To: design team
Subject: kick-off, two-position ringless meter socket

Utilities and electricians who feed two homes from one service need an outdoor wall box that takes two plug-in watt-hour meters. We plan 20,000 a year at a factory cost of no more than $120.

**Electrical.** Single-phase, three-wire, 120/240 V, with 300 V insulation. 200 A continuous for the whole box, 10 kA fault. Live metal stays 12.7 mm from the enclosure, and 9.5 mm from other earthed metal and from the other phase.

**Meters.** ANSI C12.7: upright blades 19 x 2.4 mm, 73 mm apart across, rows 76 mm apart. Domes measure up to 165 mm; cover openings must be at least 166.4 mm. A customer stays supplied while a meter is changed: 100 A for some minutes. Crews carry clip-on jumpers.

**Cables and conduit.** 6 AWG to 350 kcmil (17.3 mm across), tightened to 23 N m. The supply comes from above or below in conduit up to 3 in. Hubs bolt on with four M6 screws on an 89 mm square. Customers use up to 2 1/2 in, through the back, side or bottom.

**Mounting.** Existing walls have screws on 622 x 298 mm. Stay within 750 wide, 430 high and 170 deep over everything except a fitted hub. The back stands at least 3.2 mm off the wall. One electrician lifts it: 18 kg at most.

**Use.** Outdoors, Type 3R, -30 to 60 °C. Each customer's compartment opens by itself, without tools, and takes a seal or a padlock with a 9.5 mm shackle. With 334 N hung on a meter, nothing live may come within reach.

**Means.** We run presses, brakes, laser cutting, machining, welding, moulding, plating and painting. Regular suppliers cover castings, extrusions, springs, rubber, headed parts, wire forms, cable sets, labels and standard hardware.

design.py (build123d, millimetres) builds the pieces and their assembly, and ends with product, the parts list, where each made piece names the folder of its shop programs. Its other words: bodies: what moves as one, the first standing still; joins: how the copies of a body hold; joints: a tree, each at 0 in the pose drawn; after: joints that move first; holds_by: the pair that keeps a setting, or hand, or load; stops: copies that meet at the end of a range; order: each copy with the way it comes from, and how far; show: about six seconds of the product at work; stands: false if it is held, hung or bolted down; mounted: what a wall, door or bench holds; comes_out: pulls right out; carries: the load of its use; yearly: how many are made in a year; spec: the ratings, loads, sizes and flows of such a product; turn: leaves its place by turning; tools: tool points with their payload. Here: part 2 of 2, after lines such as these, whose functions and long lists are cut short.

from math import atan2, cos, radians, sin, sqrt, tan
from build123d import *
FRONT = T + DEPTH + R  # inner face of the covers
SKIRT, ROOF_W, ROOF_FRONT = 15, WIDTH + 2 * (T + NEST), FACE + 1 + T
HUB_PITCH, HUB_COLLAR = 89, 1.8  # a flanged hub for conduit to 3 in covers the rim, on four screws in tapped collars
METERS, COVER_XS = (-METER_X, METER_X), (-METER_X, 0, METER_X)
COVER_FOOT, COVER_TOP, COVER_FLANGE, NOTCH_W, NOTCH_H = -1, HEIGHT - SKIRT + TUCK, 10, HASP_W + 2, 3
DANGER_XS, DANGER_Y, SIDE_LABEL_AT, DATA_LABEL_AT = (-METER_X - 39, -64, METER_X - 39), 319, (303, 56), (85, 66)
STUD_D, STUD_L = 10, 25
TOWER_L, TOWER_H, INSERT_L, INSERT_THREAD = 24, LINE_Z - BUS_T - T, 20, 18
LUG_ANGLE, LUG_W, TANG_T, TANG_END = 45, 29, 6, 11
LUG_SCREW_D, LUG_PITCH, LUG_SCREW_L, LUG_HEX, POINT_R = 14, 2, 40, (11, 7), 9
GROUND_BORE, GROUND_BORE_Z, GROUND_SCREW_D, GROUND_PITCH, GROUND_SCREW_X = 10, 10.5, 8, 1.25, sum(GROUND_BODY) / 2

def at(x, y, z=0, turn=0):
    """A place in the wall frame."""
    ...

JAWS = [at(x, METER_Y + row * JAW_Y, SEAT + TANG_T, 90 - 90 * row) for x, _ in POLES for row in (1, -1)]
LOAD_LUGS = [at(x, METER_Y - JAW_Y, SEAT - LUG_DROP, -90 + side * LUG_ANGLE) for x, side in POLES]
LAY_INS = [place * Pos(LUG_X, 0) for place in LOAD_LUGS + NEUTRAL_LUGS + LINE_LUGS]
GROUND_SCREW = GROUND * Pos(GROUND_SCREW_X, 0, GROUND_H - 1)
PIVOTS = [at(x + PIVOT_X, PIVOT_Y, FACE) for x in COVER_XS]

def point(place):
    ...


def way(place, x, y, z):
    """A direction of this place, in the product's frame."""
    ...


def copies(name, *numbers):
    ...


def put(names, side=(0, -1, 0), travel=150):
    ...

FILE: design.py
def nutted(*studs):
    return [put(copies("Conical washer M10", *studs)), put(copies("Stud nut", *studs))]


def small_nutted(*nuts):
    return [put(copies("Conical washer M6", *[len(JAWS) + n for n in nuts])), put(copies("Nut M6", *nuts))]


def made(name, material, finish, **more):
    return {name: {"folder": name.lower().replace(" ", "_"), "material": material, "finish": finish, **more}}


BEHIND, ABOVE, BELOW = (0, 1, 0), (0, 0, 1), (0, 0, -1)
STEEL, COPPER, ALUMINIUM = "galvanised steel DX51D", "copper ETP", "aluminium 6061-T6"
GREY, RED, TIN = "#d4d5d6 paint", "#c8403a plastic", "tin"
BAYS = [("left", "Meter cover-1"), ("wireway", "Wireway cover-1"), ("right", "Meter cover-2")]
LATCH_OPEN, LATCH_RANGE = 255, 322  # swung over, a latch hangs open by its weight
COVER_TILT, COVER_AWAY, SWING_Z = 11, 300, FRONT + 26  # a cover's swing and drop together are a turn about a line in front of its top
SHELL_STUDS = copies("Bridge stud", 1, 2, 3, 4) + copies("Bonding stud", 1, 2, 3) + copies("Terminal stud", 1, 2, 3, 4)
LUG_OPEN = 9 * 360  # nine turns make room for the largest cable
CAP_SIDES = (1, -1, 1, -1, -1, 1, -1, 1, -1)  # the side from which each cap slides in
WIREWAY_OPEN = {"wireway latch": LATCH_OPEN, "wireway cover.turn": COVER_TILT, "wireway cover.slide": COVER_AWAY}
# Terminal screws: joint, copy, place, pitch, turns until it is out, and what opens first
SCREWS = [*[(f"lug screw {n}", f"Lug screw-{n}", place, LUG_PITCH, 17, WIREWAY_OPEN if n > len(LOAD_LUGS) else {})
            for n, place in enumerate(LAY_INS, 1)],
          ("ground screw", "Ground lug screw-1", GROUND_SCREW, GROUND_PITCH, 14, WIREWAY_OPEN)]


def capped(n):
    """Slides lay-in lug n's cap in and runs its screw down."""
    return [{"put": [f"Lug cap-{n}"], "path": [way(LAY_INS[n - 1], 0, CAP_SIDES[n - 1] * (LUG_W + 1), 0), [0, -150, 0]]}, put([f"Lug screw-{n}"])]


def brace_steps(n):
    return [{"group": f"brace {n}", "steps": [put([f"Terminal insert-{n}"]), put([f"Bus brace-{n}"], BEHIND)]},
            {"put": [f"@brace {n}"], "path": [[0, -25, 0], [0, 0, -10], [0, -150, 0]]}]


def bus_steps(n, side):
    """A bus is sleeved and studded, goes in aslant through a meter's bay, and swings into the braces' notches."""
    steps = [put([f"Phase bus-{n}"]), put([f"Bus sleeve-{n}"], (side, 0, 0), 300), put(copies("Stud", 3 * n - 2, 3 * n - 1, 3 * n), BEHIND)]
    return [{"group": f"bus {n}", "steps": steps},
            {"put": [f"@bus {n}"], "turn": {"at": (-175 * side, -516, 0), "axis": ABOVE, "angle": -15 * side},
             "path": [way(Rot(0, 0, -15 * side), 520 * side, 0, 0)]}]


def sprung_jaw(n, row):
    steps = [put([f"Jaw-{n}"]), put([f"Jaw spring-{n}"], (0, 0, row)), put([f"Jaw nut-{n}"], (0, 0, -row))]
    return [{"group": f"jaw {n}", "steps": steps}, put([f"@jaw {n}"])]


def pole_steps(n):
    """Block n with its two jaws, strap, horn and load lug."""
    line, load = 2 * n - 1, 2 * n
    return [put(copies("Jaw post", line, load)), put([f"Block-{n}"], BEHIND),
            put([f"{'Long' if n % 2 else 'Short'} strap-{(n + 1) // 2}", f"Load lug-{n}"]),
            put([f"Line horn-{n}"]), *sprung_jaw(line, 1), *sprung_jaw(load, -1),
            put(copies("Conical washer M6", line, load), BEHIND), put(copies("Jaw bolt", line, load), BEHIND), *capped(n)]


def socket_steps(n):
    poles, screws = (2 * n - 1, 2 * n), range(4 * n - 3, 4 * n + 1)
    return [put([f"Bridge-{n}"]), put(copies("Meter support", *poles)),
            *[step for p in poles for step in ({"group": f"pole {p}", "steps": pole_steps(p)}, put([f"@pole {p}"]))],
            put(copies("Conical washer M5", *screws)), put(copies("Block screw", *screws))]


def cover_steps(n):
    """The cover passes over the meter aslant; as its foot swings in over the hasp, its top rises behind the roof's lip."""
    hung = {"put": [BAYS[n - 1][1]], "turn": {"at": point(at(0, COVER_TOP, SWING_Z)), "axis": [-1, 0, 0], "angle": COVER_TILT},
            "path": [[0, -COVER_AWAY, 0]]}
    # Label and latch are fitted on the bench, and the cover is hung with its latch swung open
    return [hung, put([f"Danger label-{n}"]),
            {"put": [f"Latch-{n}"], "turn": {"at": point(PIVOTS[n - 1]), "axis": BEHIND, "angle": LATCH_OPEN}, "path": [[0, -30, 0]]},
            put([f"Latch rivet-{n}"])]


product = {
    "name": "Two-position ringless meter socket, 200 A",
    "yearly": 20000,
    "pieces": {
        **made("Shell", STEEL, GREY), **made("Floor", STEEL, GREY), **made("Roof", STEEL, GREY), **made("Upright", STEEL, GREY),
        **made("Meter cover", STEEL, GREY), **made("Wireway cover", STEEL, GREY), **made("Closing plate", STEEL, GREY),
        **made("Clamp bar", STEEL, "zinc steel"), **made("Bridge", STEEL, "zinc steel"),
        **made("Latch", "stainless steel 304", "stainless steel"),
        **made("Latch rivet", "stainless steel 304", "stainless steel", set=True),
        **made("Danger label", "polyester film", "white plastic"), **made("Side label", "polyester film", "white plastic"),
        **made("Data label", "polyester film", "white plastic"),
        **made("Meter support", "spring steel", "zinc steel"), **made("Jaw nut", "mild steel S235", "zinc steel"),
        **made("Block", "BMC", RED), **made("Bus brace", "BMC", RED),
        **made("Jaw post", "cold-heading steel C10C", "zinc steel"), **made("Lug screw", "cold-heading steel C10C", "zinc steel"),
        **made("Jaw", "copper CuCr1Zr", TIN), **made("Jaw spring", "steel C45", "zinc steel"),
        **made("Line horn", COPPER, TIN), **made("Long strap", COPPER, TIN), **made("Short strap", COPPER, TIN),
        **made("Phase bus", COPPER, TIN), **made("Neutral crossbar", COPPER, TIN), **made("Neutral riser", COPPER, TIN),
        **made("Long feeder", COPPER, TIN), **made("Short feeder", COPPER, TIN), **made("Bus sleeve", "silicone HTV", "black rubber"),
        **made("Load lug", ALUMINIUM, TIN), **made("Neutral lug", ALUMINIUM, TIN), **made("Lug cap", ALUMINIUM, TIN),
        **made("Line lug", ALUMINIUM, TIN), **made("Ground lug", ALUMINIUM, TIN),
        "Block screw": {"bought": "ISO7045 M5x16"}, "Jaw bolt": {"bought": "ISO4762 M6x25", "finish": "zinc steel"},
        "Terminal bolt": {"bought": "ISO4017 M10x30"},
        "Terminal insert": {"bought": "knurled blind insert for moulding in, M10 x 20", "material": "brass", "finish": "brass",
                            "threads": [{"male": False, "d": STUD_D, "pitch": 1.5, "from": [0, 0, 0], "to": [0, 0, -INSERT_THREAD]}]},
        "Bridge stud": {"bought": "STUD M6x12"}, "Bonding stud": {"bought": "STUD M6x20"}, "Terminal stud": {"bought": "STUD M6x20"},
        "Nut M6": {"bought": "ISO4032 M6"}, "Wing nut": {"bought": "DIN315 M6"},
        "Stud": {"bought": "STUD M10x25"}, "Stud nut": {"bought": "ISO4032 M10"},
        "Ground lug screw": {"bought": "ISO4026 M8x16", "finish": "zinc steel"},
        "Carriage bolt": {"bought": "DIN 603 carriage bolt M6x20", "material": "steel", "finish": GREY,
                          "threads": [{"male": True, "d": 6, "pitch": 1, "from": [0, 0, -5], "to": [0, 0, -20]}]},
        **{f"Conical washer M{d}": {"bought": f"DIN 6796 conical spring washer {d}", "material": "spring steel", "finish": "zinc steel"}
           for d in (5, 6, 10)},
    },
    "bodies": {"box": ["Shell-1"],
               **{f"{bay} cover": [cover, f"Latch rivet-{n}", f"Danger label-{n}"] for n, (bay, cover) in enumerate(BAYS, 1)},
               **{f"{bay} latch": [f"Latch-{n}"] for n, (bay, _) in enumerate(BAYS, 1)},
               **{name: [copy] for name, copy, *_ in SCREWS}},
    "joins": [
        ["Floor-1", "Shell-1", "weld"], ["Roof-1", "Shell-1", "weld"],  # all welds are spot welds
        *[[u, end, "weld"] for u in copies("Upright", 1, 2) for end in ("Floor-1", "Roof-1")],
        *[[f"Latch rivet-{n}", cover, "stake"] for n, (_, cover) in enumerate(BAYS, 1)],
        *[[f"Danger label-{n}", cover, "glue"] for n, (_, cover) in enumerate(BAYS, 1)],
        ["Side label-1", "Shell-1", "glue"], ["Data label-1", "Shell-1", "glue"],
        *[[f"Bus sleeve-{n}", f"Phase bus-{n}", "press"] for n in (1, 2)],  # stretched on
        *[[f"Block-{(n + 1) // 2}", f"Jaw post-{n}", "overmould"] for n in range(1, len(JAWS) + 1)],
        *[[f"Bus brace-{n}", f"Terminal insert-{n}", "overmould"] for n in (1, 2)],
        # The studs clinch by their serrated heads
        *[[name, "Shell-1", "press"] for name in SHELL_STUDS],
        *[[name, "Neutral crossbar-1", "press"] for name in copies("Terminal stud", 5, 6, 7, 8)],
        *[[f"Stud-{n}", bar, "press"] for n, bar in
          enumerate(3 * ["Phase bus-1"] + 3 * ["Phase bus-2"] + ["Neutral crossbar-1", "Neutral riser-1"], 1)],
    ],
    "joints": [
        # The turn takes a cover's foot off the hasp and its top out from under the roof's lip; then it comes forward off the meter
        *[{"name": f"{bay} cover", "type": "turn-slide", "on": "box", "moves": f"{bay} cover", "at": point(at(x, COVER_TOP, SWING_Z)),
           "axis": [0, -1, 0], "about": [-1, 0, 0], "range": {"turn": [0, COVER_TILT], "slide": [0, COVER_AWAY]},
           "comes_out": True, "holds_by": "hand", "after": {f"{bay} latch": LATCH_OPEN, f"{bay} cover.turn": COVER_TILT}}
          for (bay, _), x in zip(BAYS, COVER_XS)],
        *[{"name": f"{bay} latch", "type": "hinge", "on": f"{bay} cover", "moves": f"{bay} latch", "at": point(pivot),
           "axis": BEHIND, "range": [0, LATCH_RANGE], "holds_by": "hand"} for (bay, _), pivot in zip(BAYS, PIVOTS)],
        *[{"name": name, "type": "screw", "on": "box", "moves": name, "at": point(place), "axis": [0, -1, 0], "pitch": pitch,
           "range": [0, 360 * turns], "comes_out": True, "after": after} for name, _, place, pitch, turns, after in SCREWS],
    ],
    "stops": [*[{"joint": f"{bay} latch", "at": end, "between": [f"Latch-{n}", "Floor-1"]}
                for n, (bay, _) in enumerate(BAYS, 1) for end in (0, LATCH_RANGE)],
              *[{"joint": f"{bay} cover.turn", "at": 0, "between": [cover, "Floor-1"]} for bay, cover in BAYS]],
    "order": [
        put(["Shell-1"]), put(SHELL_STUDS, BEHIND),
        put(["Floor-1"], BELOW), put(copies("Upright", 1, 2), ABOVE, 400), put(["Roof-1"], ABOVE),
        {"put": ["Data label-1"], "path": [[0, -20, 0], [-DATA_LABEL_AT[0], 0, 0], [0, -150, 0]]}, put(["Side label-1"], (1, 0, 0)),
        *brace_steps(1), *brace_steps(2), *small_nutted(8, 9, 10, 11), *bus_steps(1, 1), *bus_steps(2, -1),
        *[step for n in (1, 2) for step in ({"group": f"socket {n}", "steps": socket_steps(n)}, put([f"@socket {n}"]))],
        *small_nutted(1, 2, 3, 4), put(["Long feeder-1", "Short feeder-1"]), put(copies("Line lug", 1, 2)),
        put(copies("Conical washer M10", 9, 10)), put(copies("Terminal bolt", 1, 2)), *nutted(1, 2, 3, 4, 5, 6),
        {"group": "neutral", "steps": [put(["Neutral crossbar-1"]), put(["Stud-7", *copies("Terminal stud", 5, 6, 7, 8)], BEHIND),
                                       put(["Neutral riser-1"]), put(["Stud-8"], BEHIND), put(["Line lug-3"]), *nutted(7, 8)]},
        put(["@neutral"]), put(["Ground lug-1"]), *small_nutted(5, 6, 7), put(["Ground lug screw-1"]),
        *[{"put": [f"Neutral lug-{n}"], "path": [[0, -25, 0], [inward, 0, 0], [0, -150, 0]]} for n, inward in ((1, 10), (2, -10))],
        *small_nutted(12, 13, 14, 15), *[step for n in (5, 6, 7, 8, 9) for step in capped(n)],
        put(["Closing plate-1"], ABOVE), put(["Carriage bolt-1"], ABOVE),
        {"put": ["Clamp bar-1"], "path": [[0, 0, -20], [0, -150, 0]]},
        {"put": ["Wing nut-1"], "path": [[0, 0, -20], [0, -150, 0]]},
        *cover_steps(2), *cover_steps(1), *cover_steps(3),
    ],
    "show": [{"move": {"right latch": LATCH_OPEN}, "seconds": 1}, {"move": {"right cover.turn": COVER_TILT}, "seconds": 0.4},
             {"move": {"right cover.slide": COVER_AWAY}, "seconds": 1.2},
             {"move": {"lug screw 3": LUG_OPEN, "lug screw 4": LUG_OPEN}, "seconds": 1.2},
             {"move": {"right cover.slide": 0, "lug screw 3": 0, "lug screw 4": 0}, "seconds": 1.2},
             {"move": {"right cover.turn": 0}, "seconds": 0.4}, {"move": {"right latch": 0}, "seconds": 1}],
    # The load hangs on the meter 50 in front of the cover, whose rim shares it with the jaws
    "carries": [{"on": copies("Jaw", 5, 6, 7, 8), "newtons": 334}],
    "stands": False,
    "mounted": ["Shell-1"],
    "spec": {"volts": 300, "amps": 200, "hz": 60, "ka": 10, "watts_lost": 25, "cooling": "AN", "ip": 24, "use": "outdoor",
             "celsius": [-30, 60], "size": [ROOF_W, None, None], "grams": 15500,
             "loads": [{"joint": screw, "newton_metres": 23} for screw in ("lug screw 4", "lug screw 8", "lug screw 9")],
             "mates": [["Jaw-1", "socket meter"], ["Line lug-1", "lug M10"], ["Stud-8", "stud M10"], ["Shell-1", "holes 622"],
                       ["Roof-1", f"holes {HUB_PITCH}"]],
             "swap": {"pull": [0, -1, 0], "grip": "Meter cover-2", "release": "right latch", "live": True, "tools": False}},
}
